Subject: A trainer for our dealers' pilot schools

Hello,

We build farm drones and sell them through dealers. Many of those dealers also run or supply pilot schools, and they want a machine for lessons that handles like the working ones. Please design a folding-arm training quadcopter with 29-inch folding propellers. We expect to build 1,000 a year.

It must fly on the pack that the schools already charge: 12 cells, 44.4 V, 22 Ah, 210 x 140 x 90 mm, 5.5 kg. One pack should give 30 minutes of hovering. Each rotor should reach 150 N at full throttle. Lessons are flown without a load, but the machine must be able to lift 10 kg. Ready to fly with its pack, it may weigh 18 kg at most.

An instructor carries it in a van. Folded, with the pack in, it has to stand in a space 700 x 700 mm and 600 mm high. One person must fold it, unfold it and change the pack without tools, and nothing may come loose that can be lost in the grass. It will be unfolded on a cold morning and folded at noon, so count on 10 to 40 °C, with dust and the odd shower. Some lessons run into dusk, so it needs lamps that show from every side.

Students land badly. A landing on one side only, at three times the machine's weight, should leave nothing bent. When a motor does fail, the dealer's mechanic must be able to change it with hand tools and without soldering.

Our own shop assembles at benches with hand tools and small presses. We have no composites shop, and no extraction for cutting carbon fibre.

Kind regards

---

**What a lesson asks of the machine**

At the permitted 18 kg the machine weighs 177 N. My mass estimate is 15.5 kg, or 152 N, so each rotor hovers at 38 N. With 10 kg more it hovers at 63 N. The arms are sized by full throttle, 150 N at each motor. The legs are sized by the bad landing: 3 x 18 x 9.81 = 530 N on one skid.

**Spacing four 29-inch discs**

A propeller is 2 x (37 + 333) = 740 mm across. With the motors 600 mm from the centre, neighbouring axes stand 600 x √2 = 849 mm apart, and the discs clear each other by 109 mm. At 525 mm the gap would be 2 mm. Longer arms would only add bending and folded size.

**Folding into 700 mm**

An arm can fold down or sideways. If it folds down, its pin is horizontal, thrust turns the arm about that pin, and the lock or a stop must resist the whole moment. With a vertical pin, the ears above and below share the bending. I choose sideways.

At 90 degrees of fold the motor axes would lie 458 mm from the machine's middle planes, over 900 mm across in all. At 134 degrees each pod lies beside the next arm's root and its axis is 249 mm out. With the blades folded back along the arms, the widest points are their edges, about 630 mm across. A pin under each lamp snaps into a spring clip on the neighbouring arm, against a rubber buffer.

**A lock that takes up its own wear**

At the fold pin, full thrust bends the arm with 150 x 0.314 = 47 N m. A latch across the joint is quick, but it closes to one position, so wear becomes play. Instead, two nylon half shells form a 1:7 cone, and an aluminium sleeve screws over them. The sleeve has 3 mm of travel left when new, which takes up 0.43 mm of diameter. Four to five turns free it. It then slides along the tube and cannot be lost, and an O-ring keeps it from creeping round.

Locked on a cold morning, the sleeve may take 10 N m to undo at noon. On its bare 47 mm that would be 213 N on each side, held only by a knurl. So a nylon grip with two wings, 90 mm across, is bonded over it. With the hands 80 mm apart, each gives 125 N. The wings pass 19 mm below the blades. To lock the sleeve, one hand is enough; both would only add to what must be undone.

The thread is cut in conditioned nylon, 0.23 mm under size, to leave room for damp and warmth. An aluminium liner bonded inside bridges the thread and the shoulder behind it.

**Arms and body**

Carbon tube would be lighter, but this shop cannot cut it. The arms are 35 x 1.5 mm tube in 6061-T6, with a section modulus of 1,268 mm³. At the outer saddle the bending is 150 x 490 = 73.5 N m, or 58 MPa. The harder place is the inner rivet hole on top of the tube, 240 mm out: 54 N m gives 43 MPa, and about three times that at the hole's edge. Yield is about 275 MPa.

One glass-filled nylon moulding forms the body. Each arm lies in two saddles under a clamp, and the 2 mm aluminium deck is tightened over all four clamps. The canopy closes on a silicone gasket, and a rubber seal closes each arm's hole.

**Motors and propellers**

A geared motor would add wear and noise, so the propellers are driven directly. A 120 rpm/V outrunner gives 0.08 N m/A, so 65 A makes the 5.2 N m needed at 150 N. Torque follows thrust: hovering takes 1.3 N m, or 2.2 N m with 10 kg, against 2.6 N m continuous. The lower 6001 bearing takes the 150 N of thrust, far below its axial limit of about 0.6 kN.

The blades are moulded in glass-filled nylon. At 4,600 rpm each pulls about 1.8 kN on its pivot, which is held both in the milled hub below and in a plate above. That puts 41 MPa on the eye's bore, and damp blades must pass a fatigue test before release. Acetal pads and a curved washer give enough friction to hold a blade where it is put.

**Battery and legs**

The pack slides from the tail into a bent aluminium bay, over a lip 12 mm high, and two straps hold it. It has 6.5 mm of room on each side. The bay hangs between the legs by two bent wings, with about 275 mm of free height below it for a load.

The pack's straps cannot hold a load as well, so each wing has two pairs of slots. Two 20 mm webbing straps, which come in the box but aren't in the model yet, turn back over the bridges between the slots and hold the load up against the bay's floor. At three times the weight of 10 kg, 294 N, each of the four bridges takes 74 N. That is at most 77 MPa, against a yield of about 190 MPa. The wing's own bending, where the slots leave 38 of its 88 mm, has to be worked out before a load is flown.

The legs are 18 x 1.5 mm aluminium tube, splayed by 20 degrees, so the skids stand 486 mm apart. In the bad landing each leg on that side takes 265 N at a lever of 390 x sin 20° = 133 mm. That is 35 N m, or 119 MPa at the socket's mouth. At the bolt's holes, 10 mm inside, about 22 N m gives 73 MPa, and some 220 MPa at their edge, under yield.

**Power and leads**

Four motors at 65 A draw 260 A at peak, within the battery plug's 280 A peak rating. Its continuous rating is 150 A. Each speed controller sits in the propeller's airflow, under a finned cover, and is potted against rain.

The leads along each arm run inside its tubes. A coil of slack in the inner tube pays out 50 mm as the arm folds, and a slit rubber grip keeps the pull off the plugs. A lamp closes the end of each arm.

**How the pieces are made**

At 1,000 machines, most arm parts run to 4,000 a year, which suits moulds. The nylon parts therefore have draft, and their close bores and cross holes are reamed or drilled afterwards. The controller's cover and the motor's base are die-cast for their fins and ribs, and the base is then turned where the bearings sit. Sleeves, shafts and bushes are turned. Tubes are sawn and drilled in a jig. The deck, hub plates, bay and wings are cut by laser, the last two then bent. The power, controller and lamp boards are made to our own layouts. Flight electronics, bearings, motor windings and magnets are bought.

**Building and repairing it**

Inserts, battery socket and power board go into the body first, then the legs and bay. Each arm is finished on the bench, pushed through its seal, plugged in and clamped. Deck, electronics, canopy and propellers follow.

To change a motor, the mechanic takes off the lens, unplugs the lamp, loosens the clamp screws, draws the cross bolt and slides the motor off with its mount. Its three phase contacts part as it slides.

**Check against the brief**

- **Volume, workshop and pack:** met, except for the pack's plug. The design suits 1,000 a year, nothing needs composites work, and the given pack fits the bay. Whether its plug suits our socket must be asked of the buyer.
- **Handling like the working drones:** not shown; we need their flight data from the buyer, to tune the controller to.
- **Propellers and thrust:** 740 mm is 29 inches, met. The 150 N per rotor is calculated and to be tested. Its 4,600 rpm takes 38 V; whether sag and winding loss leave that of 44.4 V must be worked out. As a load that the arms can bear for years it is missed, because of the hinge's neck (below).
- **Hovering for 30 minutes:** 80% of 977 Wh at an estimated 1,500 W gives 31 minutes. There is almost no margin; to be tested. If it falls short, mass must come off.
- **Lifting 10 kg:** 600 N of thrust against 250 N of weight; to be tested. Two straps through the slots in the bay's wings are to hold the load, once the wings' own bending has been worked out.
- **Mass:** 15.5 kg by estimate, under 18 kg; to be weighed.
- **Folded size:** about 630 x 630 mm and 529 mm high, met.
- **No tools, nothing loose:** met for the pack and for loose parts; folding at noon after a cold morning is to be tested. The sleeve should need 3 to 5 N m, but one locked 30 K cooler may need about 5 N m more. On the grip's wings, 10 N m takes 10 / 0.08 = 125 N from each hand, which one person can give. The 5 N m is an estimate, so this is still a main risk of the design; only the hinge's neck (below) is a greater one. If the sleeve takes more than 10 N m, the cone must be steeper.
- **Dust, showers and lamps:** to be tested. The motors are open for cooling, and the pack is not enclosed. Unless the buyer confirms that it bears a shower, the bay needs a cover.
- **Bad landing:** to be tested. By calculation the leg tubes hold, and so do the skids, which rest on their end caps: 265 N x 148 mm = 39 N m, or 132 MPa. The nylon sockets, tee clamps and inserts are unproven, and their stresses must be worked out first.
- **Motor change:** met, with no soldering, as long as the spare motor comes with its phase contacts fitted.

Two more points stay open. The outer hinge half's nylon neck carries an estimated 58 MPa at full thrust, so it needs a fatigue test. Damp nylon tires well below its breaking stress of about 100 MPa, and a broken neck drops the machine: it must be strengthened, and pass that test, before release. It has no height to gain between the ears. A metal neck would be stiffer, and would throw more of the arm's bending onto the pin and the nylon ears. That share has to be worked out first, and the neck's form and material from it; the model still has the unstrengthened neck. The motors have no fuses, because a blown fuse would drop the machine; each controller limits its own current instead. That can't stop a short inside a controller. The design counts on a protection board in the pack for that, and the buyer must confirm that there is one. If there is none, each controller needs a fuse that only a short can blow.

design.py (build123d, millimetres) builds the pieces and their assembly, and ends with product, the parts list, where each made piece names the folder of its shop programs. Its other words: bodies: what moves as one, the first standing still; joins: how the copies of a body hold; joints: a tree, each at 0 in the pose drawn; stops: copies that meet at the end of a range; cables: drawn only; order: each copy with the way it comes from, and how far; show: about six seconds of the product at work; bends: pressed aside as the other moves; yearly: how many are made in a year; spec: the ratings, loads, sizes and flows of such a product; drives: what moves each axis; tools: tool points with their payload; balances: it walks, flies, swims or balances. Part 1 of 4:

FILE: design.py
"""Folding-arm training quadcopter with 29 inch folding propellers and a 12-cell, 22 Ah battery."""
import math
from functools import cache

from build123d import *


# ---- Layout. Arm sizes run outward from the aircraft's centre (x) and up from the arms' axis (z).
# ---- Hull sizes run from nose to tail (u) and across (v).
ARM_HEIGHT, HULL_TURN = 450, 45
ROTOR_X, LOCK_X, ESC_X = 600, 296, 455
TUBE_D, TUBE_WALL = 35, 1.5
INNER_TUBE, OUTER_TUBE = (54, 270), (344, 636)
CLEAR_3, CLEAR_4, PILOT = 3.4, 4.5, 2.3      # screw holes; PILOT takes 2.9 tapping screws
LEAD_IN = 0.5

# ---- Canopy and body
NOSE, SHOULDER, WAIST, CORNER_R = (145, 49), (73, 121), 101, 6
PLAN = [(-NOSE[0], -NOSE[1]), (-SHOULDER[0], -SHOULDER[1]), (0, -WAIST), (SHOULDER[0], -SHOULDER[1]), (NOSE[0], -NOSE[1]),
        NOSE, SHOULDER, (0, WAIST), (-SHOULDER[0], SHOULDER[1]), (-NOSE[0], NOSE[1])]
CANOPY_WALL, CANOPY_RIM, CANOPY_SEAT, CANOPY_DRAFT = 2, 21, 33, 1.5
CANOPY_HEM = [(-144, -2), (-120, 19), (-113, CANOPY_RIM)]      # lower edge of the nose lip: u, z
CANOPY_ROWS = [      # u, crown z, ridge v and z, valley v and z, z at the eaves
    (-155, 26, 113, 24, 122, 23, 22), (-125, 42, 104, 37, 115, 32, 30), (-98, 53, 93, 49, 108, 37, 31),
    (-68, 62, 79, 60, 99, 40, 31), (-35, 68, 71, 69, 91, 39, 28), (0, 70, 68, 70, 87, 37, 24),
    (35, 68, 70, 67, 91, 39, 28), (68, 61, 76, 62, 96, 40, 31), (98, 52, 87, 50, 106, 37, 31),
    (125, 42, 104, 37, 115, 32, 30), (155, 29, 113, 26, 122, 25, 24)]
EAVES_V = 132
CANOPY_SCREWS = [(a * u, b * v) for u, v in ((128, 42), (62, 104)) for a in (-1, 1) for b in (-1, 1)]
WELL_D, POST_BORE, POST_FOOT = 7.4, 5.2, 8.4      # a post of the canopy stands on the deck round each standoff, whose top is flush with the well's floor and takes the screw's 0.8 kN
FLOOR_Z, FLOOR_T, STEP_Z, LIP_Z = -40, 2.5, 22, 27
BODY_OUTSIDE = [(FLOOR_Z, 9), (-26, 3.7), (STEP_Z, 2.4)]      # z, inset from the canopy's outline
BODY_LIP = [(STEP_Z, 3.6), (LIP_Z, 3.7)]
BODY_INSIDE = [(FLOOR_Z + FLOOR_T, 10.9), (-25.5, 6.4), (LIP_Z, 5.3)]
ARM_HOLE_D, SEAL_X = 38, 131
GROOVE_COUNT, GROOVE_PITCH, GROOVE_W, GROOVE_DEPTH, GROOVE_TOP = 7, 11, 4, 2.2, -9      # the ribbed nose
CLAMP_X, CLAMP_Y, CROSS_X = (62, 110), 24.5, 86      # arm clamp screws and cross bolt
CLAMP_SCREWS = [(x, s * CLAMP_Y) for x in CLAMP_X for s in (-1, 1)]
CLAMP_GAP, CLAMP_SEAT_Z, CROSS_SEAT_Z = 0.5, -8, -25.5      # seats of the inserts' flanges
INSERT_HOLE, INSERT_L, INSERT_FLANGE = 5.6, 8, (7.1, 0.8)      # M4 heat-set inserts: their 6.3 knurl melts into this hole, and is drawn at its size
DECK_Z, DECK_T, DECK_INSET, WINDOW_X, WINDOW_D = 21, 2, 6.4, 42, 22
PDB_SIZE, PDB_T, PDB_Z, PDB_HOLE = 100, 2, -29.5, 43      # power distribution board
PDB_SCREWS = [(a * PDB_HOLE, b * PDB_HOLE) for a in (-1, 1) for b in (-1, 1)]
PLUG_X, PLUG_PITCH, PLUG_TOP = 22, 7.2, 22      # XT60 arm plugs
FEED_PADS, AUX_PADS = [(35, 24), (24, 35)], [(-32, 28), (-32, 23)]      # plus and minus of the battery and of the power module
INLET_U, INLET_SIZE, INLET_SCREW, INLET_Z = 116, (16, 34), 23, (25, 13)      # QS8-size battery socket with 8 mm contacts; its reach below and above the floor
PAD_SIZE, PAD_T = (36, 26), 2
MODULES = {"Flight controller": (0, 0), "Radio unit": (76, 0), "Satellite receiver": (-90, 0),
           "Power module": (0, 60), "Bus hub": (0, -60)}      # u, v on the deck
PADS = [("Flight controller", s * 21, 0, 90) for s in (-1, 1)] + [(name, u, v, 0) for name, (u, v) in MODULES.items() if u or v]      # module, u, v, angle
ANTENNA, ANTENNA_Z = (60, 10, 1), 4      # stuck inside the nylon nose and tail, below the deck, where they see the ground

# ---- Folding joint, from the collar's face
PIVOT, FOLD = (-10, -24), 134
SOCKET_X, SOCKET_D, COLLAR_X, COLLAR_D, HINGE_BORE = -67, 39.6, -24, 40.6, 32.5
HINGE_BOLTS, BUTTON_X = (-56, -31), -44      # a cross bolt at each, and a blind rivet from above, where the thrust compresses the tube
RIVET_D, RIVET_HOLE, RIVET_HEAD, RIVET_BULB = 3.2, 3.3, (6.4, 1.1), (4.4, 2.2)      # ISO 15977, as set
SHELL_D, SHELL_TAPER, SHELL_L, SCARF_R = 43.4, 1 / 7, 32, 7      # the two half shells form one self-locking cone, which the sleeve squeezes
SHELL_EASE, EASE_SHIFT = 0.3, 2      # each shell's back is eased over 60 degrees, so that the cone has room to give when the nylon grows
WITNESS_X, WITNESS_DEPTH, WITNESS_SHIFT = 5, 0.7, 20      # a short groove in the middle of the outer shell's back, which the sleeve covers only when it is home
THREAD_D, THREAD_PITCH, THREAD_X, LOCK_TURNS = 38, 2, 35, 17      # M38 x 2
THREAD_PLAY = 0.23      # off the diameters of the conditioned nylon thread: wet weather takes up 0.1 of it (soaking 0.15), 30 K of warmth 0.04, the sleeve's anodising 0.02
EAR_Z, EAR_R, FORK_X = (15, 20.5), 7.5, -19
LUG_Y, LUG_Z, LUG_T, LUG_SCREW_Z = 28, 21.5, 5.4, 15
KNUCKLE_R, KNUCKLE_Z, NECK_R, FORK_Y = 7, 14.7, 4, -6.5
NECK = [(-10, -26), (1, -26), (1, -6), (-6, -8), (-16, -21)]      # from the knuckle to its shell; it carries the pin's share of the arm's moment
FLARE_X, FLARE_R = -3.5, 6.5      # the shell flares into the neck, behind the sleeve's take-up
NECK_POCKET = (-4.5, -18.5, 11, 4)      # its end, its floor, half its height and its corners
PIN_D, PIN_L, BUSH_D, BUSH_FLANGE = 6, 45, 8, (10.5, 1.9)      # ISO 7379 shoulder screw; its nut tightens on the shoulder, 0.2 clear of the bushes
SPIGOT_D, SPIGOT_X, SPIGOT_END, SPIGOT_PIN_X, SPIGOT_R = 31.8, 47, 80, 52.5, 1.5      # the tube stops on the radius of the spigot's shoulder
SPIGOT_BORE, SPIGOT_DRAFT = 28, 0.6
LINER_X, LINER_BORE, LINER_WALL, BOND = (20, 76), 25, 1.5, 0.05      # bridges thread and shoulder: at full thrust it bears 50 MPa, and the nylon there 6 nominal
SLEEVE_D, SLEEVE_L, SLEEVE_LIP = 47, 60, (42, 6)
SLEEVE_KNURL = (10, 34)      # fine, straight and cut, for the fingers and for the grip's epoxy
GRIP_X, GRIP_REACH, GRIP_WING, GRIP_WALL = (20, 36), 45, 6, 2.5      # the sleeve's two wings: clear of the strap eye when the cone is worn, of the next arm's folded lens, and of the blades
SLEEVE_MOUTH = 3      # the sleeve can go on so far, which takes up 0.43 of the cone's diameter: 0.23 of scatter and 0.2 of wear
DRAG_RING, DRAG_GROOVE, DRAG_X = (34.5, 2), (38.3, 2.65), 57.6      # an O-ring, squeezed 17% on the tube, keeps the sleeve from turning by itself
RING_LEAD_IN, RING_LEAD_ANGLE, RING_LEAD_R = 1.5, 20, (0.3, 2)      # ISO 3601-2: that ring's lead-in on the outer tube's ends, under the motor mount and the sleeve; radii at tip and crest
EYE_W, EYE_T, EYE_TOP, EYE_BEND = 8, 2, 21, 2
CATCH, CATCH_PIN, CATCH_DEPTH = (48, -5.75, -25), (5, 24), 8      # where the next arm's clip takes the pin under a folded pod's lens, from the rotor's axis
CLIP_W, CLIP_T, BUFFER = 9, 0.6, (8, 10)
CLIP_JAW = [(0.3, 4.6), (11.4, 4.6), (15.7, 1.5), (19, 4.6)]      # middle line of a jaw, which the pin opens by 1 mm: 25 N to pull out

# ---- Pod
MOUNT_L, MOUNT_TOP, MOUNT_FLANGE, MOUNT_SIDE, MOUNT_LUG, MOUNT_FOOT, SLIT_W = 76, 22, (29, 4), 20, 10, (14, -31), 3
MOUNT_SCREW_X, MOUNT_SCREW_Z, MOUNT_BOLT_X = (-24, 0, 24), -23.5, 24
MOUNT_STEP = 7      # length and height of the step in the inboard end of the feet
MOTOR_SCREWS = [(a * 10, b * 24.5) for a in (-1, 1) for b in (-1, 1)]
LENS_SCREWS = [(-15.5, 15.5), (15.5, 15.5)]
LENS_PLATE, LENS_FLANGE, LENS_D, LENS_H, LENS_FLUTES, BOARD_T = 40, 2.5, 33, 18.5, (3, 6.5, 10), 1.6
ESC_L, ESC_W, ESC_TOP, ESC_SKIRT, ESC_NOSE, SADDLE_R = 93, 40, 30, -8, 106.5, 17.55
ESC_BOARD_X, ESC_BOARD_W, ESC_BOARD_Z = (3, 90), 34, 23
ESC_SCREWS = [(x, s * 12.5) for x in (47, 86) for s in (-1, 1)]
ESC_SHELF_Z, ESC_BOLT_X = 7, 100      # the lugs of the case's nose
ESC_WIRE_X, ESC_WIRE_D = 41, 22      # the tube's hole for the leads
BUNG, BUNG_Z, BUNG_LIP, BUNG_SQUEEZE = (20.4, 9), (14, 19.6), 1, 0.2      # shuts the case's floor round the six leads, and guards them in the tube's hole
FILL_X, FILL_D = (47.5, 86), 4      # the cover's ports: the resin goes in at the first, and the air out at the second
BAND_W, BAND_SCREW_Y, BAND_LUG_Z = 10, 22.3, -3.5
COVER_T, FIN_H, HUMP_X, HUMP_W, HUMP_Z = 2, 4, (1, 6, 39, 43), 34, 46
LOUVRE_COUNT, LOUVRE_PITCH, LOUVRE_TOP = 5, 4.6, 41      # ribs on the inboard end of hood and case
HEAT_PAD, HEAT_PAD_X, HEAT_PAD_Z, PEDESTAL_Z = (24, 28, 1.5), 67, 26.9, 28.1      # the pad is squeezed a fifth
PHASE_X, PHASE_Y = 86, (-6, 0, 6)
BULLET_PIN, BULLET_D, SOCKET_L, SOCKET_TAIL, PLUG_L = (3.5, 7), 4.5, 12, 1, 5      # 3.5 mm bullet contacts, which mate as the motor's mount slides home
BOOT, BOOT_EAR, BOOT_SQUEEZE = (6, 18.6, 6.6), (1, 21), 0.15      # one holds the sockets in the case's end, one the plugs in the motor's guard
MATING_X, PHASE_Z = ESC_BOARD_X[1] + BOOT[0], ESC_BOARD_Z + BOARD_T + BULLET_D / 2
ESC_POWER_PADS, ESC_SIGNAL_PADS, ESC_LAMP_PADS = [(41.2, 3.2), (41.2, -3.2)], [(39.5, -7.5), (42.5, -7.5)], [(39.5, 7.5), (42.5, 7.5)]
CAN_D, CANS = 10, [(x, s * 6.5) for x in (11.4, 22, 32.6) for s in (1, -1)]      # the ESC's capacitors
FET_SIZE, FET_X, FET_ROW, CHOKE, CHOKE_SIZE = (13.6, 10.4, 2.3), (59, 73), 10.8, (35.4, -13.7), (4.2, 4.2, 3.6)      # its transistors, and its converter's choke
LAMP_PAD, VOLTS, ESC_AMPS = 1, 44.4, 65

# ---- Leads
FEED_D, POWER_D, PHASE_D, AUX_D, WIRE_D, LOOM_D = 6.3, 4, 3.5, 1.8, 1.4, 2.6      # silicone wire 8, 12, 14, 20 and 24 AWG, and four-core cable
POWER_LANE, SIGNAL_LANE = (7, 6), (-5, -6)      # y, z: the pairs pass beside and above or below the bolts in the tubes
TWIST_END, TWIST_TURNS = 131, 1.5      # so far, beside the compass, each pair is twisted
SLACK_X, SLACK_ANGLE, SLACK_R, SLACK_POINTS = (143, 221), (60, 660), 11, 9      # the surplus that the grip pushes into the inner tube coils up there, and pays out 50 mm as the arm folds
LAMP_COIL_X, LAMP_TURNS = (-38, 12), 2      # from the rotor's axis, between two cross bolts: slack, so that the lamp's plug can be drawn out of the tube's end
GRIP_L = 5      # a slit rubber plug in the inner tube's mouth takes the leads' pull on one side of the fold, the ESC's bung and potting on the other

# ---- Motor, from the underside of its base
GUARD_D, GUARD_H, BELL_D = 95, 8, 92
STATOR_D, STATOR_BORE, STATOR_Z, STATOR_H, SLOTS, POLES = 83, 62, 9, 18, 36, 42
RING_Z, RING_BORE, CAP_Z, CAP_TOP, COIL_R = 9, 88, 32, 40, 40
LOW_BEARING, LOW_Z = (12, 28, 8, 17.1), 5      # 6001: bore, outside, width, inner ring
TOP_BEARING, TOP_Z = (15, 24, 5, 17.9), 21      # 6802
TOWER_TOP, TOWER_MOUTH, STOCK = 27.5, 21, 0.5
BORE_GROOVE, TOP_GROOVE, SHAFT_GROOVE, SHIM_T = (29.4, 1.3), (24.7, 1.1), (11.5, 1.1), 0.5      # DIN 472 28, SB 24 and DIN 471 12
BORE_CLIP, SHAFT_CLIP = (2.9, 1.2, 4.8), (2.1, 1, 3.3)      # width, thickness and reach of the lugs
TOP_CLIP = (1.75, 1)      # it has no lugs, and stays 1.6 clear of the thin bearing's inner ring
PRELOAD_WASHER, PRELOAD_GAP = (15.2, 17.8, 0.2), 0.7      # the bearings' wave washer and its room
CAP_BOSS_D, DISH = 19.5, (20, 42, 33)      # the cap's hub; radii and floor of its dish
VENT_COUNT, VENT_R, VENT_W, RIM_GROOVE = 12, (28, 39), 3, (1.1, 0.7)
PUTTY_R, PUTTY_POCKET = 37, (6, 2)      # between the vents, from below: each holds 4 g mm of balancing putty
SHAFT_END, SHAFT_HEAD, SHAFT_PILOT = 1.2, (18, 1.5), (8, 3)

# ---- Propeller, from the top of the bell
BLADE_X, HUB_W, HUB_T, BLOCK_X, PLATE_T = 37, 22, 4, 21, 3
ROOT_D, ROOT_T, WASHER_D, WASHER_T, BLADE_BUSH = 28, 12, 20, 1, (12, 8)      # at 4600 rpm a blade pulls 1.8 kN: 41 MPa at the eye's bore, and 21 in the neck; a quarter of that in hover
ROOT_COLLAR, ROOT_WEB, ROOT_FILLET, ROOT_CROWN = 17.5, 5.8, 0.6, 0.3      # the eye is a tall collar in a flat ring, so that it moulds sound
TRIM_X, TRIM_POCKET = 17, (5, 12)      # in the hub's underside, toward each blade: each holds 8 g mm of balancing putty
PAIRED, BALANCED = 5, 3      # g mm between two blades of a pair, and left in a bell or a propeller; G6.3 allows a rotor 6.5
BLADE_SPRING, SPRING_GAP = (8.2, 19, 0.35), 0.8      # a curved washer, pressed 1 mm flatter, gives 55 N and so a blade's friction of about 0.2 N m
PIVOT_HEAD, PIVOT_TAP = (11, 1.2), 12      # the pivot sleeve's head under the hub, and its M5 thread
BLOCK_TOP = HUB_T + SPRING_GAP + ROOT_T + 2 * WASHER_T
HUB_SCREWS = [(a * 14, b * 6) for a in (-1, 1) for b in (-1, 1)]
HUB_WINDOW_X, HUB_WINDOW_D, BLADE_FOLD = 25, 7, 107.5
BLADE_ROWS = [      # from the pivot: station, leading edge, trailing edge, pitch angle, thickness, rise, camber, taper
    (2, 12, -12, 0, 5.6, 0, 0, 0), (17, 12, -12, 0, 5.6, 0, 0, 0), (32, 13.5, -15.5, 11, 5.8, 0, 0.6, 0.25),
    (48, 18, -24, 18.5, 5, -0.6, 1.5, 0.4), (66, 21, -28, 19, 4.4, -1, 2, 0.4), (95, 22, -26.5, 17.5, 4, -0.6, 2, 0.4),
    (130, 22, -23, 15.5, 3.7, 0.2, 1.7, 0.4), (170, 21, -19, 14, 3.3, 0.8, 1.4, 0.4), (215, 19, -15, 12.5, 2.9, 2.2, 1.1, 0.4),
    (260, 17, -11, 11, 2.5, 3.4, 0.8, 0.35), (300, 14, -7, 10, 2.2, 4.6, 0.5, 0.3), (335, 11, -4, 9, 1.9, 5.7, 0.3, 0.25)]
BLADE_L, TIP_R, BLUNT = 333, 9, 0.3      # the edges are left blunt enough to fill

# ---- Landing gear and battery bay
LEG_D, LEG_WALL, LEG_U, LEG_V, SPLAY = 18, 1.5, 56, 98.5, 20
LEG_TOP, SOCKET_BOLT_S, SOCKET_S, BAY_S, RUNG_S, SKID_S = 6, 22, 32, 102, 305, 422      # down the leg from the body's floor
SOCKET_SCREWS, SOCKET_T = [(-19, 6.5), (19, 6.5), (0, 22.5)], 4.5
FITTING_D, FITTING_FLAT, FITTING_GAP, BUTT = 22.6, 12.3, 0.3, 9.2
SKID_TEE, RUNG_TEE = (16, 29, 22), (14, 21, 15)      # half the run, branch, bolt on the branch
SKID_L, SKID_OVERALL, CAP_L, CAP_D, CAP_FLUTES = 424, 438, 47, 27, 9
BAY_CLAMP_W, BAY_EAR, BAY_BOLT, BAY_CLAMP_SLIT = 20, (21.5, 4.5), (17, 5), 1.4
BAY_U, BAY_V, BAY_Z, BAY_T, BAY_BEND, BAY_CORNER = (-110, 122), 78, (-172, -76), 1.5, 1.5, 10
BAY_LIP, BAY_RELIEF, BAY_SLIT, BAY_SLIT_Z = 12, 1, (72, 4), -121
WING_L, WING_T, WING_BEND, WING_Z, WING_TOP, WING_LIP = 88, 2, 2, -122, -101, 10
WING_SCREW_U, WING_SCREW_Z = (-34, 0, 34), -109
LOAD_SLOT_V = (95, 108)      # a load strap comes up through one slot, and turns back over the bridge through the other
BATTERY, STRAP_U, STRAP_W, STRAP_T, STRAP_SLOT_V = (210, 140, 90), (-25, 25), 20, 1.5, 62
STRAP_SLOT = (STRAP_W + 5, 4)
MAT_SIZE, MAT_U = (56, 110), (-72, 42)
NOTCH_U, NOTCH_W, NOTCH_R = 72, 70, 10      # through lip and floor, so that four fingers get under the pack
BATTERY_Z = BAY_Z[0] + BAY_T + PAD_T


def tan(angle):
    return math.tan(math.radians(angle))


def polar(radius, angle):
    return radius * math.cos(math.radians(angle)), radius * math.sin(math.radians(angle))


def turn(point, angle):
    c, s = polar(1, angle)
    return point[0] * c - point[1] * s, point[0] * s + point[1] * c


HULL_PLANE = Plane.XY.rotated((0, 0, HULL_TURN))
STAND = (Align.CENTER, Align.CENTER, Align.MIN)
HANG = (Align.CENTER, Align.CENTER, Align.MAX)
LEG_INSERTS = [turn((u + x, side * (y - LEG_V)), HULL_TURN) for side in (1, -1) for u in (-LEG_U, LEG_U) for x, y in SOCKET_SCREWS]
INLET_SCREWS = [turn((INLET_U, s * INLET_SCREW), HULL_TURN) for s in (-1, 1)]


# ---------------------------------------------------------------- Sketches and forms that several pieces share
def outline(points, radius=0):
    """A polygon, with its corners rounded."""
    area = sum(a[0] * b[1] - a[1] * b[0] for a, b in zip(points, [*points[1:], points[0]]))
    face = Face(Wire.make_polygon([(x, y, 0) for x, y in (points if area > 0 else points[::-1])]))
    return face.fillet_2d(radius, face.vertices()) if radius else face


def box_outline(x0, x1, y0, y1, radius=0):
    return outline([(x0, y0), (x1, y0), (x1, y1), (x0, y1)], radius)


def inset_points(points, inset):
    """The corners of an anticlockwise polygon, its sides moved inward."""
    moved = []
    for a, b, c in zip([points[-1], *points], points, [*points[1:], points[0]]):
        n, m = (Vector(p[1] - q[1], q[0] - p[0]).normalized() for p, q in ((a, b), (b, c)))
        corner = Vector(b) + (n + m) * (inset / (1 + n.dot(m)))
        moved.append((corner.X, corner.Y))
    return moved


def drafted(points, z0, z1, draft=1, radius=0, plane=Plane.XY):
    """An anticlockwise polygon at z0, drawn to z1 and narrowing by the draft."""
    lean = abs(z1 - z0) * tan(draft)
    ends = [(points, radius, z0), (inset_points(points, lean), radius and max(radius - lean, 0.3), z1)]
    return Solid.make_loft([(plane.offset(z) * outline(p, r)).outer_wire() for p, r, z in ends], ruled=True)


def block(x0, x1, y0, y1, z0, z1, draft=1, radius=0, plane=Plane.XY):
    (x0, x1), (y0, y1) = sorted((x0, x1)), sorted((y0, y1))
    return drafted([(x0, y0), (x1, y0), (x1, y1), (x0, y1)], z0, z1, draft, radius, plane)


def boss(x, y, d, z0, z1, draft=1, plane=Plane.XY):
    """A round boss or core pin, d across at z0, narrowing toward z1."""
    foot = Plane(plane.from_local_coords((x, y, z0)), x_dir=plane.x_dir, z_dir=plane.z_dir * (1 if z1 > z0 else -1))
    length = abs(z1 - z0)
    return Solid.make_cone(d / 2, d / 2 - length * tan(draft), length, foot) if draft else Solid.make_cylinder(d / 2, length, foot)


def rod(start, way, d, length):
    return Solid.make_cylinder(d / 2, length, Plane(start, z_dir=way))


def about_z(profile):
    """A half section of (radius, z), ready to revolve about Z."""
    return Plane.XZ * outline(profile)


def about_x(profile):
    """A half section of (x, radius), ready to revolve about X."""
    return outline(profile).rotate(Axis.X, -90)


def plan(inset):
    """The hull's outline seen from above."""
    face = outline(inset_points(PLAN, inset))
    face = face.fillet_2d(max(CORNER_R - inset, 1.5), [v for v in face.vertices() if abs(v.X) > 1])
    return face.fillet_2d(CORNER_R + inset, [v for v in face.vertices() if abs(v.X) < 1])


def hull(levels, plane=Plane.XY):
    return Solid.make_loft([(plane.offset(z) * plan(inset)).outer_wire() for z, inset in levels], ruled=True)


# ---------------------------------------------------------------- Canopy and body
def roof(drop=0.0):
    """All that lies under the canopy's top: a crown between two ridges, which fall to a shelf on each side."""
    sections = []
    for u, crown, ridge_v, ridge_z, valley_v, valley_z, eaves in CANOPY_ROWS:
        ridge, valley, edge = Vector(u, ridge_v - drop / 2, ridge_z), Vector(u, valley_v - drop / 2, valley_z), Vector(u, EAVES_V, eaves)
        half = [Vector(u, ridge.Y * 0.4, crown), Vector(u, ridge.Y * 0.75, (crown + ridge_z) / 2), Vector(u, ridge.Y - 5, ridge_z + 0.3), ridge,
                ridge + (valley - ridge) * 0.3, ridge + (valley - ridge) * 0.75, valley, valley + (edge - valley) * 0.3, edge]
        poles = [Vector(p.X, -p.Y, p.Z) for p in half[::-1]] + half
        for _ in range(2):      # rounds the creases
            poles = [poles[0], *(a + (b - a) * f for a, b in zip(poles, poles[1:]) for f in (0.25, 0.75)), poles[-1]]
        points = [p - Vector(0, 0, drop) for p in [poles[0], *poles[3:-3:2][:len(poles) // 4 - 1], *poles[-4:2:-2][:len(poles) // 4 - 1][::-1], poles[-1]]]
        top = Edge.make_spline(points, parameters=list(range(len(points))))
        foot = [points[-1], Vector(u, EAVES_V, -20 - drop), Vector(u, -EAVES_V, -20 - drop), points[0]]
        sections.append(Wire([top, *(Edge.make_line(a, b) for a, b in zip(foot, foot[1:]))]))
    return Solid.make_loft(sections)


def under_canopy(reach=200):
    """All that lies below the canopy's hem."""
    hem = [(-reach, CANOPY_HEM[0][1]), *CANOPY_HEM, (reach, CANOPY_RIM), (reach, -60), (-reach, -60)]
    return Solid.extrude(Plane.XZ.offset(-reach) * outline(hem), (0, -2 * reach, 0))


@cache
def make_canopy():
    skirt = lambda inset: hull([(z, inset + (z - CANOPY_RIM) * tan(CANOPY_DRAFT)) for z in (-10, 80)])
    with BuildPart() as room:
        add(skirt(CANOPY_WALL))
        add(roof(CANOPY_WALL + 0.3), mode=Mode.INTERSECT)
        add([boss(u, v, WELL_D + 3.4, CANOPY_SEAT - CANOPY_WALL, 70, -1) for u, v in CANOPY_SCREWS], mode=Mode.SUBTRACT)
        add([boss(u, v, POST_FOOT, DECK_Z + DECK_T, CANOPY_SEAT, -2) for u, v in CANOPY_SCREWS], mode=Mode.SUBTRACT)
    with BuildPart() as canopy:
        add(skirt(0))
        add(roof(), mode=Mode.INTERSECT)
        fillet(canopy.faces().sort_by(Axis.Z)[-1].edges(), CANOPY_WALL)
        add(room.part, mode=Mode.SUBTRACT)
        add(under_canopy(), mode=Mode.SUBTRACT)
        add([boss(u, v, WELL_D, CANOPY_SEAT, 70, -1) for u, v in CANOPY_SCREWS], mode=Mode.SUBTRACT)
        add([boss(u, v, POST_BORE, CANOPY_SEAT, DECK_Z, -1) for u, v in CANOPY_SCREWS], mode=Mode.SUBTRACT)
        add([boss(u, v, POST_BORE + 1.2, DECK_Z + DECK_T, DECK_Z + DECK_T + 1.5, 30) for u, v in CANOPY_SCREWS], mode=Mode.SUBTRACT)
    return canopy.part


GASKET_H, GASKET_BORE = 3.5, 3.65
GASKET_OUTSIDE = [(0, 1.7), (0.5, 1.7), (GASKET_H, 2.7)]      # z, inset: a ramp leads the canopy's skirt onto a narrow land, which it squeezes a sixth


@cache
def make_canopy_gasket():
    with BuildPart() as gasket:
        add(hull(GASKET_OUTSIDE))
        extrude(plan(GASKET_BORE), GASKET_H, mode=Mode.SUBTRACT)
    return gasket.part


def arm_hole(angle):
    return rod((*polar(SEAL_X - 4, angle), 0), (*polar(1, angle), 0), ARM_HOLE_D, 150)


def nose_grooves():
    """Blind, so that no rain passes the gasket by."""
    with BuildPart() as grooves:
        add([block(-NOSE[0] - 2, -NOSE[0] + 15, v - GROOVE_W / 2 - 0.6, v + GROOVE_W / 2 + 0.6, FLOOR_Z - 2, GROOVE_TOP, 1.5, 0, HULL_PLANE)
             for v in (GROOVE_PITCH * (k - GROOVE_COUNT // 2) for k in range(GROOVE_COUNT))])
        add(hull([(z, inset + GROOVE_DEPTH) for z, inset in BODY_OUTSIDE], HULL_PLANE), mode=Mode.SUBTRACT)
    return grooves.part


def nose_backing():
    """Thickens the wall behind the grooves."""
    half = GROOVE_PITCH * GROOVE_COUNT / 2 + 1
    with BuildPart() as backing:
        add(hull([(z, inset - 1) for z, inset in BODY_INSIDE], HULL_PLANE))
        add(hull([(z, inset + GROOVE_DEPTH - 0.4) for z, inset in BODY_INSIDE], HULL_PLANE), mode=Mode.SUBTRACT)
        add(block(-NOSE[0], -NOSE[0] + 20, -half, half, FLOOR_Z, GROOVE_TOP + 2, 1.5, 0, HULL_PLANE), mode=Mode.INTERSECT)
    return backing.part


def arm_saddle():
    """Two saddles for an arm tube, with hollow posts for the clamp's inserts and a stop for the tube's end."""
    floor = FLOOR_Z + FLOOR_T - 0.5
    with BuildPart() as saddle:
        for x in CLAMP_X:
            add(block(x - 1.9, x + 1.9, -CLAMP_Y, CLAMP_Y, floor, -CLAMP_GAP - 1, 0.6))
        for y in (-CLAMP_Y, CLAMP_Y):
            add(block(*CLAMP_X, y - 1.2, y + 1.2, floor, -14, 0.6))
        add(block(INNER_TUBE[0] - 1, CLAMP_X[1], -1.2, 1.2, floor, -TUBE_D / 2 - 2, 0.6))
        add([boss(x, y, 13.4, floor, -CLAMP_GAP, 0.6) for x, y in CLAMP_SCREWS])
        add(boss(CROSS_X, 0, 13, floor, -TUBE_D / 2, 0.6))
        add(rod((40, 0, 0), (1, 0, 0), TUBE_D + 0.02, 90), mode=Mode.SUBTRACT)
        add(block(INNER_TUBE[0] - 2.2, INNER_TUBE[0] + 0.2, -4, 4, floor, TUBE_WALL - TUBE_D / 2, 0.6))
    return saddle.part


ARM_POSTS = [(*p, CLAMP_SEAT_Z) for p in CLAMP_SCREWS] + [(CROSS_X, 0, CROSS_SEAT_Z)]


@cache
def make_body():
    floor = FLOOR_Z + FLOOR_T
    with BuildPart() as body:
        add(hull(BODY_OUTSIDE, HULL_PLANE))
        add(hull(BODY_LIP, HULL_PLANE))
        add(hull(BODY_INSIDE, HULL_PLANE), mode=Mode.SUBTRACT)
        add(nose_backing())
        with PolarLocations(0, 4):
            add(arm_saddle())
        for y in (-CLAMP_Y, CLAMP_Y):      # floor ribs
            add([block(-CLAMP_X[0], CLAMP_X[0], y - 0.8, y + 0.8, floor - 0.5, floor + 3), block(y - 0.8, y + 0.8, -CLAMP_X[0], CLAMP_X[0], floor - 0.5, floor + 3)])
        add([boss(x, y, 6.8, floor - 0.5, PDB_Z) for x, y in PDB_SCREWS])
        add([boss(x, y, 10, floor - 0.5, FLOOR_Z + 11.5) for x, y in LEG_INSERTS])
        with Locations(*[(x, y, PDB_Z) for x, y in PDB_SCREWS]):
            Hole(PILOT / 2, 8.5)
        add([boss(x, y, INSERT_HOLE, FLOOR_Z, FLOOR_Z + INSERT_L + 1.5, 0) for x, y in LEG_INSERTS], mode=Mode.SUBTRACT)
        for angle in range(0, 360, 90):
            across = Plane.XY.rotated((0, 0, angle))
            for x, y, seat in ARM_POSTS:      # the inserts go in from below, so that the screws draw their flanges onto the seats
                add([boss(x, y, INSERT_FLANGE[0] + 0.5, seat, FLOOR_Z - 1, -0.55, across), boss(x, y, INSERT_HOLE, seat - 1, seat + INSERT_L + 1.5, 0, across)], mode=Mode.SUBTRACT)
            add(arm_hole(angle), mode=Mode.SUBTRACT)
        add(nose_grooves(), mode=Mode.SUBTRACT)
        with BuildSketch(HULL_PLANE.offset(FLOOR_Z)):
            with Locations((INLET_U, 0)):
                RectangleRounded(INLET_SIZE[0] + 0.4, INLET_SIZE[1] + 0.4, 2)
                with Locations((0, -INLET_SCREW), (0, INLET_SCREW)):
                    Circle(CLEAR_3 / 2)
        extrude(amount=FLOOR_T, mode=Mode.SUBTRACT)
    return body.part


@cache
def make_arm_clamp():
    """Holds an arm tube down in its saddles, and carries the deck."""
    x0, x1 = CLAMP_X[0] - 6, CLAMP_X[1] + 6
    with BuildPart() as clamp:
        add(rod((x0 - 1, 0, 0), (1, 0, 0), TUBE_D + 5, x1 - x0 + 2))
        add(block(x0 - 1, x1 + 1, -CLAMP_Y - 6, CLAMP_Y + 6, 0, CLAMP_GAP + 2.5))
        add(block(x0, x1, -CLAMP_Y - 5.5, CLAMP_Y + 5.5, CLAMP_GAP, DECK_Z, 1, 5), mode=Mode.INTERSECT)
        for x in CLAMP_X:
            add(block(x - 1.4, x + 1.4, -CLAMP_Y, CLAMP_Y, CLAMP_GAP, DECK_Z, 0.6))
        add([boss(x, y, 9.8, CLAMP_GAP, DECK_Z) for x, y in CLAMP_SCREWS])
        add(boss(CROSS_X, 0, 9.5, 15, DECK_Z))
        add(rod((x0 - 1, 0, 0), (1, 0, 0), TUBE_D, x1 - x0 + 2), mode=Mode.SUBTRACT)
        add([boss(x, y, CLEAR_4, DECK_Z, 0, -0.6) for x, y, _ in ARM_POSTS], mode=Mode.SUBTRACT)
    return clamp.part


SEAL_FLANGE, SEAL_D, SEAL_END, SEAL_BORE, SEAL_NECK = 3.6, 41, 15, TUBE_D - 0.9, ARM_HOLE_D + 0.1
SEAL_PROFILE = [(SEAL_BORE / 2, -3), (SEAL_NECK / 2, -3), (SEAL_NECK / 2 + 1, -1.2), (SEAL_NECK / 2 + 1, 0), (SEAL_NECK / 2, 0), (SEAL_NECK / 2, SEAL_FLANGE),
                (SEAL_D / 2, SEAL_FLANGE), (SEAL_D / 2, SEAL_END - 1.5), (SEAL_D / 2 - 1, SEAL_END), (TUBE_D / 2 + LEAD_IN, SEAL_END), (SEAL_BORE / 2, SEAL_END - 3)]


@cache
def make_arm_seal():
    with BuildPart() as seal:
        revolve(about_z(SEAL_PROFILE), Axis.Z)
    return seal.part


STANDOFF_D, HEAD_WAY = 4.2, 8      # holes for a self-clinching M3 standoff, and for the head of a cross bolt, which holds its arm while the deck is off
DECK_HOLES = [(*turn((x, y), HULL_TURN + a), CLEAR_4 if y else HEAD_WAY) for a in range(0, 360, 90) for x, y, _ in ARM_POSTS]
DECK_HOLES += [(*polar(WINDOW_X, HULL_TURN + a), WINDOW_D) for a in range(0, 360, 90)] + [(*p, STANDOFF_D) for p in CANOPY_SCREWS]


@cache
def make_deck():
    with BuildPart() as deck:
        with BuildSketch():
            add(plan(DECK_INSET))
            for u, v, d in DECK_HOLES:
                with Locations((u, v)):
                    Circle(d / 2, mode=Mode.SUBTRACT)
        extrude(amount=DECK_T)
    return deck.part


def sheet_pad(length, width, thickness):
    with BuildPart() as pad:
        with BuildSketch():
            RectangleRounded(length, width, PAD_R)
        extrude(amount=thickness)
    return pad.part


PAD_R = 2


def make_module_pad():
    return sheet_pad(*PAD_SIZE, PAD_T)


def make_battery_mat():
    return sheet_pad(*MAT_SIZE, PAD_T)


def make_heat_pad():
    return sheet_pad(*HEAT_PAD)


def circuit_board(x0, x1, width, thickness, holes, pads=()):
    """pads: x, y and diameter of the holes for heavy leads."""
    with BuildPart() as board:
        with BuildSketch():
            add(box_outline(x0, x1, -width / 2, width / 2, BOARD_R))
            with Locations(*holes):
                Circle(BOARD_HOLE / 2, mode=Mode.SUBTRACT)
            for x, y, d in pads:
                with Locations((x, y)):
                    Circle(d / 2, mode=Mode.SUBTRACT)
        extrude(amount=thickness)
    return board.part


BOARD_R, BOARD_HOLE, XT60_HOLE, FEED_HOLE, LEAD_HOLE = 3, 3.2, 4.5, 6, 3


def make_power_board():
    pins = [(*turn((PLUG_X, s * PLUG_PITCH / 2), angle), XT60_HOLE) for angle in range(0, 360, 90) for s in (1, -1)]
    return circuit_board(-PDB_SIZE / 2, PDB_SIZE / 2, PDB_SIZE, PDB_T, PDB_SCREWS, pins + [(*p, FEED_HOLE) for p in FEED_PADS])


def make_esc_board():
    return circuit_board(*ESC_BOARD_X, ESC_BOARD_W, BOARD_T, ESC_SCREWS, [(*p, LEAD_HOLE) for p in ESC_POWER_PADS + [(PHASE_X, y) for y in PHASE_Y]])


def make_lamp_board():
    return circuit_board(-LENS_PLATE / 2, LENS_PLATE / 2, LENS_PLATE, BOARD_T, LENS_SCREWS)


# ---------------------------------------------------------------- Tubes
# Holes: distance from the tube's first end, way out through the wall, diameter.
def both_walls(x, way, d):
    return [(x, way, d), (x, tuple(-c for c in way), d)]


ALONG_Y, ALONG_Z = (0, 1, 0), (0, 0, 1)
LEG_L, RUNG_L = SKID_S - BUTT - LEG_TOP, 2 * (LEG_U - BUTT)
TUBES = {
    "inner": (TUBE_D, TUBE_WALL, INNER_TUBE[1] - INNER_TUBE[0],
              both_walls(CROSS_X - INNER_TUBE[0], ALONG_Z, 4.1) + [h for x in HINGE_BOLTS for h in both_walls(LOCK_X + x - INNER_TUBE[0], ALONG_Y, 3.1)]
              + [(LOCK_X + x - INNER_TUBE[0], ALONG_Z, RIVET_HOLE) for x in HINGE_BOLTS]),
    "outer": (TUBE_D, TUBE_WALL, OUTER_TUBE[1] - OUTER_TUBE[0],
              both_walls(LOCK_X + SPIGOT_PIN_X - OUTER_TUBE[0], ALONG_Y, 4) + both_walls(ROTOR_X + MOUNT_BOLT_X - OUTER_TUBE[0], ALONG_Y, 3.1)
              + both_walls(ESC_X + ESC_BOLT_X - OUTER_TUBE[0], ALONG_Y, 3.1) + [(ESC_X + ESC_WIRE_X - OUTER_TUBE[0], ALONG_Z, ESC_WIRE_D)]),
    "leg": (LEG_D, LEG_WALL, LEG_L, both_walls(SOCKET_BOLT_S - LEG_TOP, ALONG_Y, 3.1) + both_walls(SKID_S - SKID_TEE[2] - LEG_TOP, ALONG_Y, 3.1)),
    "rung": (LEG_D, LEG_WALL, RUNG_L, [h for x in (RUNG_TEE[2] - BUTT, RUNG_L - RUNG_TEE[2] + BUTT) for h in both_walls(x, ALONG_Y, 3.1)]),
    "skid": (LEG_D, LEG_WALL, SKID_L, [h for u in (-LEG_U, LEG_U) for h in both_walls(SKID_L / 2 + u, ALONG_Y, 3.1)])}


def drilled_tube(d, wall, length, holes):
    with BuildPart() as tube:
        with BuildSketch(Plane.YZ):
            Circle(d / 2)
            Circle(d / 2 - wall, mode=Mode.SUBTRACT)
        extrude(amount=length)
        add([rod((x, 0, 0), way, hole, d) for x, way, hole in holes], mode=Mode.SUBTRACT)
    return tube.part


def make_inner_tube():
    return drilled_tube(*TUBES["inner"])


def make_outer_tube():
    """A rounded cone leads the sleeve's O-ring on at the pod's end. Both ends are alike, so that the blank may be drilled either way round."""
    d, wall, length, holes = TUBES["outer"]
    tips = [(x, d / 2 - RING_LEAD_IN * tan(RING_LEAD_ANGLE)) for x in (0, length)]
    crests = [(x, d / 2) for x in (RING_LEAD_IN, length - RING_LEAD_IN)]
    with BuildPart() as tube:
        with BuildSketch() as section:
            add(outline([(0, d / 2 - wall), tips[0], *crests, tips[1], (length, d / 2 - wall)]))
            for corners, radius in zip((tips, crests), RING_LEAD_R):
                fillet([section.vertices().sort_by_distance(corner)[0] for corner in corners], radius)
        revolve(axis=Axis.X)
        add([rod((x, 0, 0), way, hole, d) for x, way, hole in holes], mode=Mode.SUBTRACT)
    return tube.part


def make_leg():
    return drilled_tube(*TUBES["leg"])


def make_rung():
    return drilled_tube(*TUBES["rung"])


def make_skid():
    return drilled_tube(*TUBES["skid"])


GRIP_D = TUBE_D - 2 * TUBE_WALL + 1
GRIP_HOLES = [(POWER_LANE, 2 * POWER_D - 1.4, 2), (SIGNAL_LANE, 2 * WIRE_D - 0.6, 1)]      # lane, diameter and slit: each pinches a pair, which is laid in from the side


def make_cable_grip():
    with BuildPart() as grip:
        with BuildSketch():
            Circle(GRIP_D / 2)
            for (x, y), d, slit in GRIP_HOLES:
                with Locations((x, y)):
                    Circle(d / 2, mode=Mode.SUBTRACT)
                    Rectangle(GRIP_D, slit, math.degrees(math.atan2(y, x)), (Align.MIN, Align.CENTER), Mode.SUBTRACT)
        extrude(amount=GRIP_L)
    return grip.part


# ---------------------------------------------------------------- Folding joint
TUBE_STOP = INNER_TUBE[1] - LOCK_X
BOLT_SEAT = SOCKET_D / 2 + 0.4


def root_socket_core():
    """The seat of the inner tube, whose draft leaves room for the epoxy."""
    return boss(0, 0, TUBE_D + 0.1, TUBE_STOP, SOCKET_X - 40, -0.55, Plane.YZ)


def root_fork_core():
    """The cable way, eased under the strap eye's lug, and the fork's gap, which both open toward the outer arm."""
    gap = block(-EAR_R + PIVOT[1] - 6, FORK_Y, -EAR_Z[0] + 0.1, EAR_Z[0] - 0.1, FORK_X, 60, -0.5, 0, Plane.YZ)
    return boss(0, 0, HINGE_BORE - 0.5, TUBE_STOP, 60, -0.55, Plane.YZ).fuse(boss(1.5, 0, HINGE_BORE - 1.7, TUBE_STOP, 60, -0.55, Plane.YZ), gap)


def cone(x):
    """A point of the shells' cone: x and radius."""
    return x, (SHELL_D - x * SHELL_TAPER) / 2


def shell_ease(side, start=0):
    """What is taken off a shell's back: all outside a wider cone, which lies off centre."""
    ends = [cone(x) for x in (0, SHELL_L + 1)]
    with BuildPart() as ease:
        add(block(start, SHELL_L + 1, side * 10, side * (SHELL_D / 2 + 1), -15, 15, 0))
        with Locations((0, -side * EASE_SHIFT, 0)):
            add(Solid.revolve(about_x([(0, 0), (SHELL_L + 1, 0), *((x, r + EASE_SHIFT - SHELL_EASE) for x, r in ends[::-1])]), 360, Axis.X), mode=Mode.SUBTRACT)
    return ease.part


def scarf(play=0.0):
    """The outer half's side of the split between the shells; each shell widens into its ring with a radius."""
    side = outline([(play, -30), (SPIGOT_END + 1, -30), (SPIGOT_END + 1, 30), (SHELL_L + play, 30), (SHELL_L + play, 0), (play, 0)])
    return Solid.extrude(Plane.XY.offset(-30) * side.fillet_2d(SCARF_R, [v for v in side.vertices() if v.Y == 0]), (0, 0, 60))


@cache
def root_hinge_moulding():
    edge = PIVOT[1] - EAR_R
    with BuildPart() as hinge:
        revolve(about_x([(SOCKET_X, 0), (0, 0), (0, COLLAR_D / 2), (COLLAR_X, COLLAR_D / 2), (COLLAR_X - 1, SOCKET_D / 2), (SOCKET_X + 2.5, SOCKET_D / 2),
                         (SOCKET_X + 2, SOCKET_D / 2 + 0.4), (SOCKET_X, SOCKET_D / 2 + 0.4)]), Axis.X)
        revolve(about_x([(0, 0), (SHELL_L, 0), (SHELL_L, cone(SHELL_L)[1] - 0.5), cone(SHELL_L - 1), cone(0)]), Axis.X)
        add([scarf(), shell_ease(1)], mode=Mode.SUBTRACT)
        for s in (1, -1):
            add(block(-LUG_T, 0, -6, LUG_Y, 0, s * LUG_Z, 0.6))
            add(drafted([(COLLAR_X, edge), (-4, edge), (0, edge + 4), (0, -3), (COLLAR_X, -3)], 0, s * EAR_Z[1], 0.6))
            add(boss(BUTTON_X, 0, 12, s * 15, s * (SOCKET_D / 2 + 1), 3))
            add(boss(*PIVOT, BUSH_D - 0.6, s * EAR_Z[1], s * (EAR_Z[0] - 1)), mode=Mode.SUBTRACT)
            for fan in ([(-21.5, -28.5), (-17, -28.5), (-17, -21), (-21.5, -17)], [(-22, -13.5), (-15, -17.5), (-11, -16), (-11, -7), (-22, -7)],
                        [(-8.5, -15.5), (-3.5, -14), (-3.5, -7), (-8.5, -7)]):
                add(drafted(fan, s * (EAR_Z[1] + 1), s * (EAR_Z[1] - 1.5), 2, 0.8), mode=Mode.SUBTRACT)
        for x in HINGE_BOLTS:
            add([boss(x, 0, 7, s * BOLT_SEAT, s * (BOLT_SEAT - 3), -30, Plane.XZ) for s in (1, -1)])
            add(boss(x, 0, 6.4, BOLT_SEAT, BOLT_SEAT - 3, -30))
        add([root_socket_core(), root_fork_core()], mode=Mode.SUBTRACT)
    return hinge.part


@cache
def make_root_hinge():
    with BuildPart() as hinge:
        add(root_hinge_moulding())
        add(rod((*PIVOT, -30), ALONG_Z, BUSH_D, 60), mode=Mode.SUBTRACT)
        add([rod((x, -30, 0), ALONG_Y, 3.1, 60) for x in HINGE_BOLTS], mode=Mode.SUBTRACT)
        add([rod((x, 0, 0), ALONG_Z, RIVET_HOLE, 30) for x in HINGE_BOLTS], mode=Mode.SUBTRACT)
        add([rod((-LUG_T / 2, LUG_Y + 1, s * LUG_SCREW_Z), (0, -1, 0), PILOT, 10) for s in (1, -1)], mode=Mode.SUBTRACT)
    return hinge.part


THROAT_X, THROAT_R = SHELL_L + 1, HINGE_BORE / 2 - 0.3      # from here the bore narrows to the spigot's, and the liner seats in that cone


def hinge_bore(x):
    """A point of the outer half's bore, before or behind its cone: x and radius."""
    x0, r = (THROAT_X, THROAT_R) if x <= THROAT_X else (SPIGOT_X, SPIGOT_BORE / 2)
    return x, r - (x - x0) * tan(SPIGOT_DRAFT)


def outer_hinge_core():
    return Solid.revolve(about_x([(-60, 0), (SPIGOT_END + 1, 0), *(hinge_bore(x) for x in (SPIGOT_END + 1, SPIGOT_X, THROAT_X, -60))]), 360, Axis.X)

def neck_pocket():
    """Cores the neck out between its two flanges, from the cable way."""
    end, floor, half, radius = NECK_POCKET
    return block(floor, 0, -half, half, end, -60, -0.6, radius, Plane.YZ)


@cache
def outer_hinge_moulding():
    """The nylon is conditioned before it is threaded, and these are its sizes then."""
    r, (px, py), groove = (THREAD_D - THREAD_PLAY) / 2, PIVOT, cone(WITNESS_X)[1] + WITNESS_SHIFT - WITNESS_DEPTH
    back, rim = px - KNUCKLE_R, 36
    with BuildPart() as hinge:
        revolve(about_x([(back, 0), (SPIGOT_END, 0), (SPIGOT_END, SPIGOT_D / 2 - 0.6), (SPIGOT_END - 1, SPIGOT_D / 2), (SPIGOT_X, SPIGOT_D / 2),
                         (SPIGOT_X - 0.1, r - 1), (SPIGOT_X - 1.1, r), (SHELL_L + 1.5, r), cone(SHELL_L + 1), cone(FLARE_X), (FLARE_X - 1, rim), (back, rim)]), Axis.X)
        for x, radius in ((SPIGOT_X, SPIGOT_R), (FLARE_X, FLARE_R)):
            fillet([e for e in hinge.edges().filter_by(GeomType.CIRCLE) if abs(e.arc_center.X - x) < 0.01 and e.radius < rim - 1], radius)
        add(shell_ease(-1, SLEEVE_MOUTH), mode=Mode.SUBTRACT)
        with Locations((0, WITNESS_SHIFT, 0)):
            add(Solid.revolve(about_x([(WITNESS_X, groove), (WITNESS_X + 1.5, groove + 1), (WITNESS_X - 1.5, groove + 1)]), 360, Axis.X), mode=Mode.SUBTRACT)
        add(scarf(0.15).fuse(*(drafted(NECK, 0, s * KNUCKLE_Z, 0.6) for s in (1, -1))), mode=Mode.INTERSECT)
        for s in (1, -1):      # the neck's flanges rise into the shell with a radius
            blend = box_outline(-10, NECK_R + 1, *sorted((s * KNUCKLE_Z, s * 30)), NECK_R)
            add(Solid.extrude(Plane.XZ.offset(-5) * blend, (0, -35, 0)), mode=Mode.SUBTRACT)
            add(boss(px, py, 2 * KNUCKLE_R, 0, s * KNUCKLE_Z, 0.6))
        add([neck_pocket(), *(boss(px, py, PIN_D - 0.4, s * KNUCKLE_Z, 0, 0.6) for s in (1, -1))], mode=Mode.SUBTRACT)
        add(outer_hinge_core(), mode=Mode.SUBTRACT)
    return hinge.part


@cache
def make_outer_hinge():
    with BuildPart() as hinge:
        add(outer_hinge_moulding())
        add(rod((*PIVOT, -30), ALONG_Z, PIN_D, 60), mode=Mode.SUBTRACT)
        add(rod((SPIGOT_PIN_X, -30, 0), ALONG_Y, 4, 60), mode=Mode.SUBTRACT)
    return hinge.part


LINER_OUTSIDE = [(r - BOND, x) for x, r in map(hinge_bore, (LINER_X[0], THROAT_X, SPIGOT_X, LINER_X[1] - LEAD_IN))]
LINER_OUTSIDE += [(LINER_OUTSIDE[-1][0] - 0.3, LINER_X[1])]
LINER_INSIDE = [(THROAT_R - 0.7, LINER_X[0]), (THROAT_R - LINER_WALL, LINER_X[0] + 2), (THROAT_R - LINER_WALL, THROAT_X - 2), (LINER_BORE / 2, SPIGOT_X - 2),
                (LINER_BORE / 2, LINER_X[1] - 0.3), (LINER_BORE / 2 + 0.3, LINER_X[1])]
LINER_HOLE = 4.2


@cache
def make_hinge_liner():
    """Bonded into the outer half, and kept by the tube's pin; its mouth is flared for the leads."""
    with BuildPart() as liner:
        revolve(about_z(LINER_OUTSIDE + LINER_INSIDE[::-1]), Axis.Z)
        add(rod((0, -TUBE_D / 2, SPIGOT_PIN_X), ALONG_Y, LINER_HOLE, TUBE_D), mode=Mode.SUBTRACT)
    return liner.part


THREAD_MINOR, SLEEVE_THREAD, LIP_X = THREAD_D - 1.08 * THREAD_PITCH, (THREAD_X + SLEEVE_MOUTH, SPIGOT_X + SLEEVE_MOUTH), SLEEVE_L - SLEEVE_LIP[1]
SLEEVE_OUTSIDE = [(SLEEVE_D / 2 - 0.3, SLEEVE_MOUTH), (SLEEVE_D / 2, SLEEVE_MOUTH + 0.3), (SLEEVE_D / 2, 36), (22.8, 46), (21.6, LIP_X - 0.6), (SLEEVE_LIP[0] / 2, LIP_X),
                  (SLEEVE_LIP[0] / 2, SLEEVE_L - LEAD_IN), (SLEEVE_LIP[0] / 2 - LEAD_IN, SLEEVE_L)]
SLEEVE_INSIDE = [(cone(SLEEVE_MOUTH)[1] + 0.4, SLEEVE_MOUTH), cone(SLEEVE_MOUTH + 0.6)[::-1], cone(THREAD_X + 2)[::-1], (THREAD_D / 2, SLEEVE_THREAD[0]),
                 (THREAD_MINOR / 2, SLEEVE_THREAD[0] + 1), (THREAD_MINOR / 2, SLEEVE_L)]


@cache
def make_lock_sleeve():
    """Aluminium, since a moulded ring would carry the arm's moment across its weld line. Cone and thread have a dry film of PTFE:
    locked cool and warmed by 30 K, it takes about 5 N m more to undo."""
    groove_d, groove_w = DRAG_GROOVE
    with BuildPart() as sleeve:
        revolve(about_z(SLEEVE_OUTSIDE + SLEEVE_INSIDE[::-1]), Axis.Z)
        add(boss(0, 0, THREAD_D, *SLEEVE_THREAD, 0), mode=Mode.SUBTRACT)
        add(boss(0, 0, groove_d, DRAG_X - groove_w / 2, DRAG_X + groove_w / 2, 0), mode=Mode.SUBTRACT)
    return sleeve.part


@cache
def make_sleeve_grip():
    """Two wings for the hands, bonded over the sleeve's knurl; it has the sleeve's origin."""
    x0, x1 = GRIP_X
    with BuildPart() as grip:
        add(boss(0, 0, SLEEVE_D + 2 * GRIP_WALL, x0, x1))
        add(block(-GRIP_REACH, GRIP_REACH, -GRIP_WING / 2, GRIP_WING / 2, x0, x1, 1, 2.5))
        add(boss(0, 0, SLEEVE_D + 2 * BOND, x1 + 1, x0 - 1, -0.3), mode=Mode.SUBTRACT)
    return grip.part


BUSH_L, BUSH_FIT, BUSH_BORE = EAR_Z[1] - EAR_Z[0] - 0.1, BUSH_D + 0.08, PIN_D + 0.1      # the seat is knurled; beyond the bore's play, the pin shares the arm's moment with the locked cone
PIN_TOP = EAR_Z[1] + BUSH_FLANGE[1]


def make_hinge_bush():
    (flange, t), r = BUSH_FLANGE, BUSH_FIT / 2
    with BuildPart() as bush:
        revolve(about_z([(BUSH_BORE / 2, -t), (flange / 2, -t), (flange / 2, 0), (r, 0), (r, BUSH_L - 0.3), (r - 0.3, BUSH_L), (BUSH_BORE / 2, BUSH_L)]), Axis.Z)
    return bush.part


def folded(x, y):
    """Where a point of a folded pod lies, from the collar of the next arm."""
    px, py = LOCK_X + PIVOT[0], PIVOT[1]
    a, b = turn((ROTOR_X + x - px, y - py), -FOLD)
    return -b - py - LOCK_X, a + px


FOOT_ANGLE, FOOT_W, FOOT_TIP, SPINE_W = FOLD - 90, 9, 5, 7      # the eye's foot is bent to face the pod
CLIP_BACK = CATCH[1] - CATCH_PIN[0] / 2 - BUFFER[1] - CLIP_T
FOOT_HOLE, FOOT_END = (folded(x, CLIP_BACK - EYE_T / 2) for x in (CATCH[0], CATCH[0] - FOOT_TIP))
FOOT_CORNER = FOOT_HOLE[0] + (FOOT_HOLE[1] - LUG_Y - EYE_T / 2) / tan(FOOT_ANGLE), LUG_Y + EYE_T / 2
FOOT_Z, SPINE_X = (CATCH[2] - FOOT_W / 2, CATCH[2] + FOOT_W / 2), (FOOT_CORNER[0] + 2, FOOT_CORNER[0] + 2 + SPINE_W)
EYE_X, EYE_HOLES = ((-LUG_T - EYE_W) / 2, (EYE_W - LUG_T) / 2), [(-LUG_T / 2, s * LUG_SCREW_Z) for s in (1, -1)]
EYE_OUTLINE = [(EYE_X[0], EYE_TOP), (EYE_X[0], FOOT_Z[1] + EYE_T), (SPINE_X[0], FOOT_Z[1] + EYE_T), (SPINE_X[0], FOOT_Z[0]), (SPINE_X[1], FOOT_Z[0]), (SPINE_X[1], -LUG_SCREW_Z),
               (EYE_X[1], -4), (EYE_X[1], EYE_TOP)]


def eye_strip():
    """The flat part of the strap eye, in x and z."""
    face = outline(EYE_OUTLINE)
    face = face.fillet_2d(PAD_R, [v for v in face.vertices() if abs(v.X - SPINE_X[0]) > 1])
    return face.cut(*(Face(Wire.make_circle(CLEAR_3 / 2, Plane((*p, 0)))) for p in EYE_HOLES))


@cache
def make_strap_eye():
    """Its foot carries the clip and the buffer that hold and stop the next arm's folded pod, 4 mm before the lens would touch."""
    with BuildPart() as eye:
        extrude(Plane.XZ.offset(-LUG_Y) * eye_strip(), EYE_T, dir=ALONG_Y)
        extrude(Plane.XY.offset(FOOT_Z[0]) * bent_section([(SPINE_X[0] + 1, FOOT_CORNER[1]), FOOT_CORNER, FOOT_END], EYE_T, EYE_BEND), FOOT_W, dir=ALONG_Z)
        add(rod((*folded(CATCH[0], CLIP_BACK + 1), CATCH[2]), (*polar(-1, 90 - FOOT_ANGLE), 0), CLEAR_3, EYE_T + 2), mode=Mode.SUBTRACT)
    return eye.part


# ---------------------------------------------------------------- Pod
MOUNT_BORE, SLIT_ROOT = TUBE_D + 0.15, -22      # bored to H8 before it is slit
MOUNT_HALF = [(SLIT_W / 2, SLIT_ROOT), (SLIT_W / 2, MOUNT_FOOT[1]), MOUNT_FOOT, (MOUNT_FOOT[0], MOUNT_FOOT[1] + 3), (MOUNT_LUG, MOUNT_FOOT[1] + 3), (MOUNT_LUG, -19.5),
              (MOUNT_SIDE, -7), (MOUNT_SIDE, MOUNT_TOP - MOUNT_FLANGE[1]), (MOUNT_FLANGE[0], MOUNT_TOP - MOUNT_FLANGE[1]), (MOUNT_FLANGE[0], MOUNT_TOP)]
MOUNT_SECTION = MOUNT_HALF + [(-y, z) for y, z in MOUNT_HALF[::-1]]
LENS_TAP, MOUNT_LEAD_IN, CATCH_BORE = 9, 1, CATCH_PIN[0] - 0.03


@cache
def make_motor_mount():
    with BuildPart() as mount:
        with BuildSketch(Plane.YZ):
            add(outline(MOUNT_SECTION))
            Circle(MOUNT_BORE / 2, mode=Mode.SUBTRACT)
            with Locations((0, SLIT_ROOT)):
                Rectangle(SLIT_W, 12, mode=Mode.SUBTRACT)
        extrude(amount=MOUNT_L / 2, both=True)
        with Locations((-MOUNT_L / 2, 0, MOUNT_FOOT[1])):
            Box(2 * MOUNT_STEP, 4 * MOUNT_FOOT[0], 2 * MOUNT_STEP, mode=Mode.SUBTRACT)
        with Locations(*[(x, y, MOUNT_TOP) for x, y in MOTOR_SCREWS]):
            Hole(CLEAR_4 / 2, MOUNT_FLANGE[1])
        for x in MOUNT_SCREW_X:
            add([rod((x, 0, MOUNT_SCREW_Z), (0, -1, 0), CLEAR_4, 12), rod((x, 0, MOUNT_SCREW_Z), ALONG_Y, 4, 12)], mode=Mode.SUBTRACT)
        add(rod((MOUNT_BOLT_X, -30, 0), ALONG_Y, CLEAR_3, 60), mode=Mode.SUBTRACT)
        for y, z in LENS_SCREWS:
            add([rod((MOUNT_L / 2, y, z), (-1, 0, 0), 3, LENS_TAP), rod((MOUNT_L / 2, y, z), (-1, 0, 0), 2.5, LENS_TAP + 2)], mode=Mode.SUBTRACT)
        add(rod((MOUNT_L / 2, *CATCH[1:]), (-1, 0, 0), CATCH_BORE, CATCH_DEPTH + 0.5), mode=Mode.SUBTRACT)
        add(boss(0, 0, MOUNT_BORE + 2 * MOUNT_LEAD_IN, -MOUNT_L / 2, 2 * MOUNT_LEAD_IN - MOUNT_L / 2, 45, Plane.YZ), mode=Mode.SUBTRACT)
    return mount.part
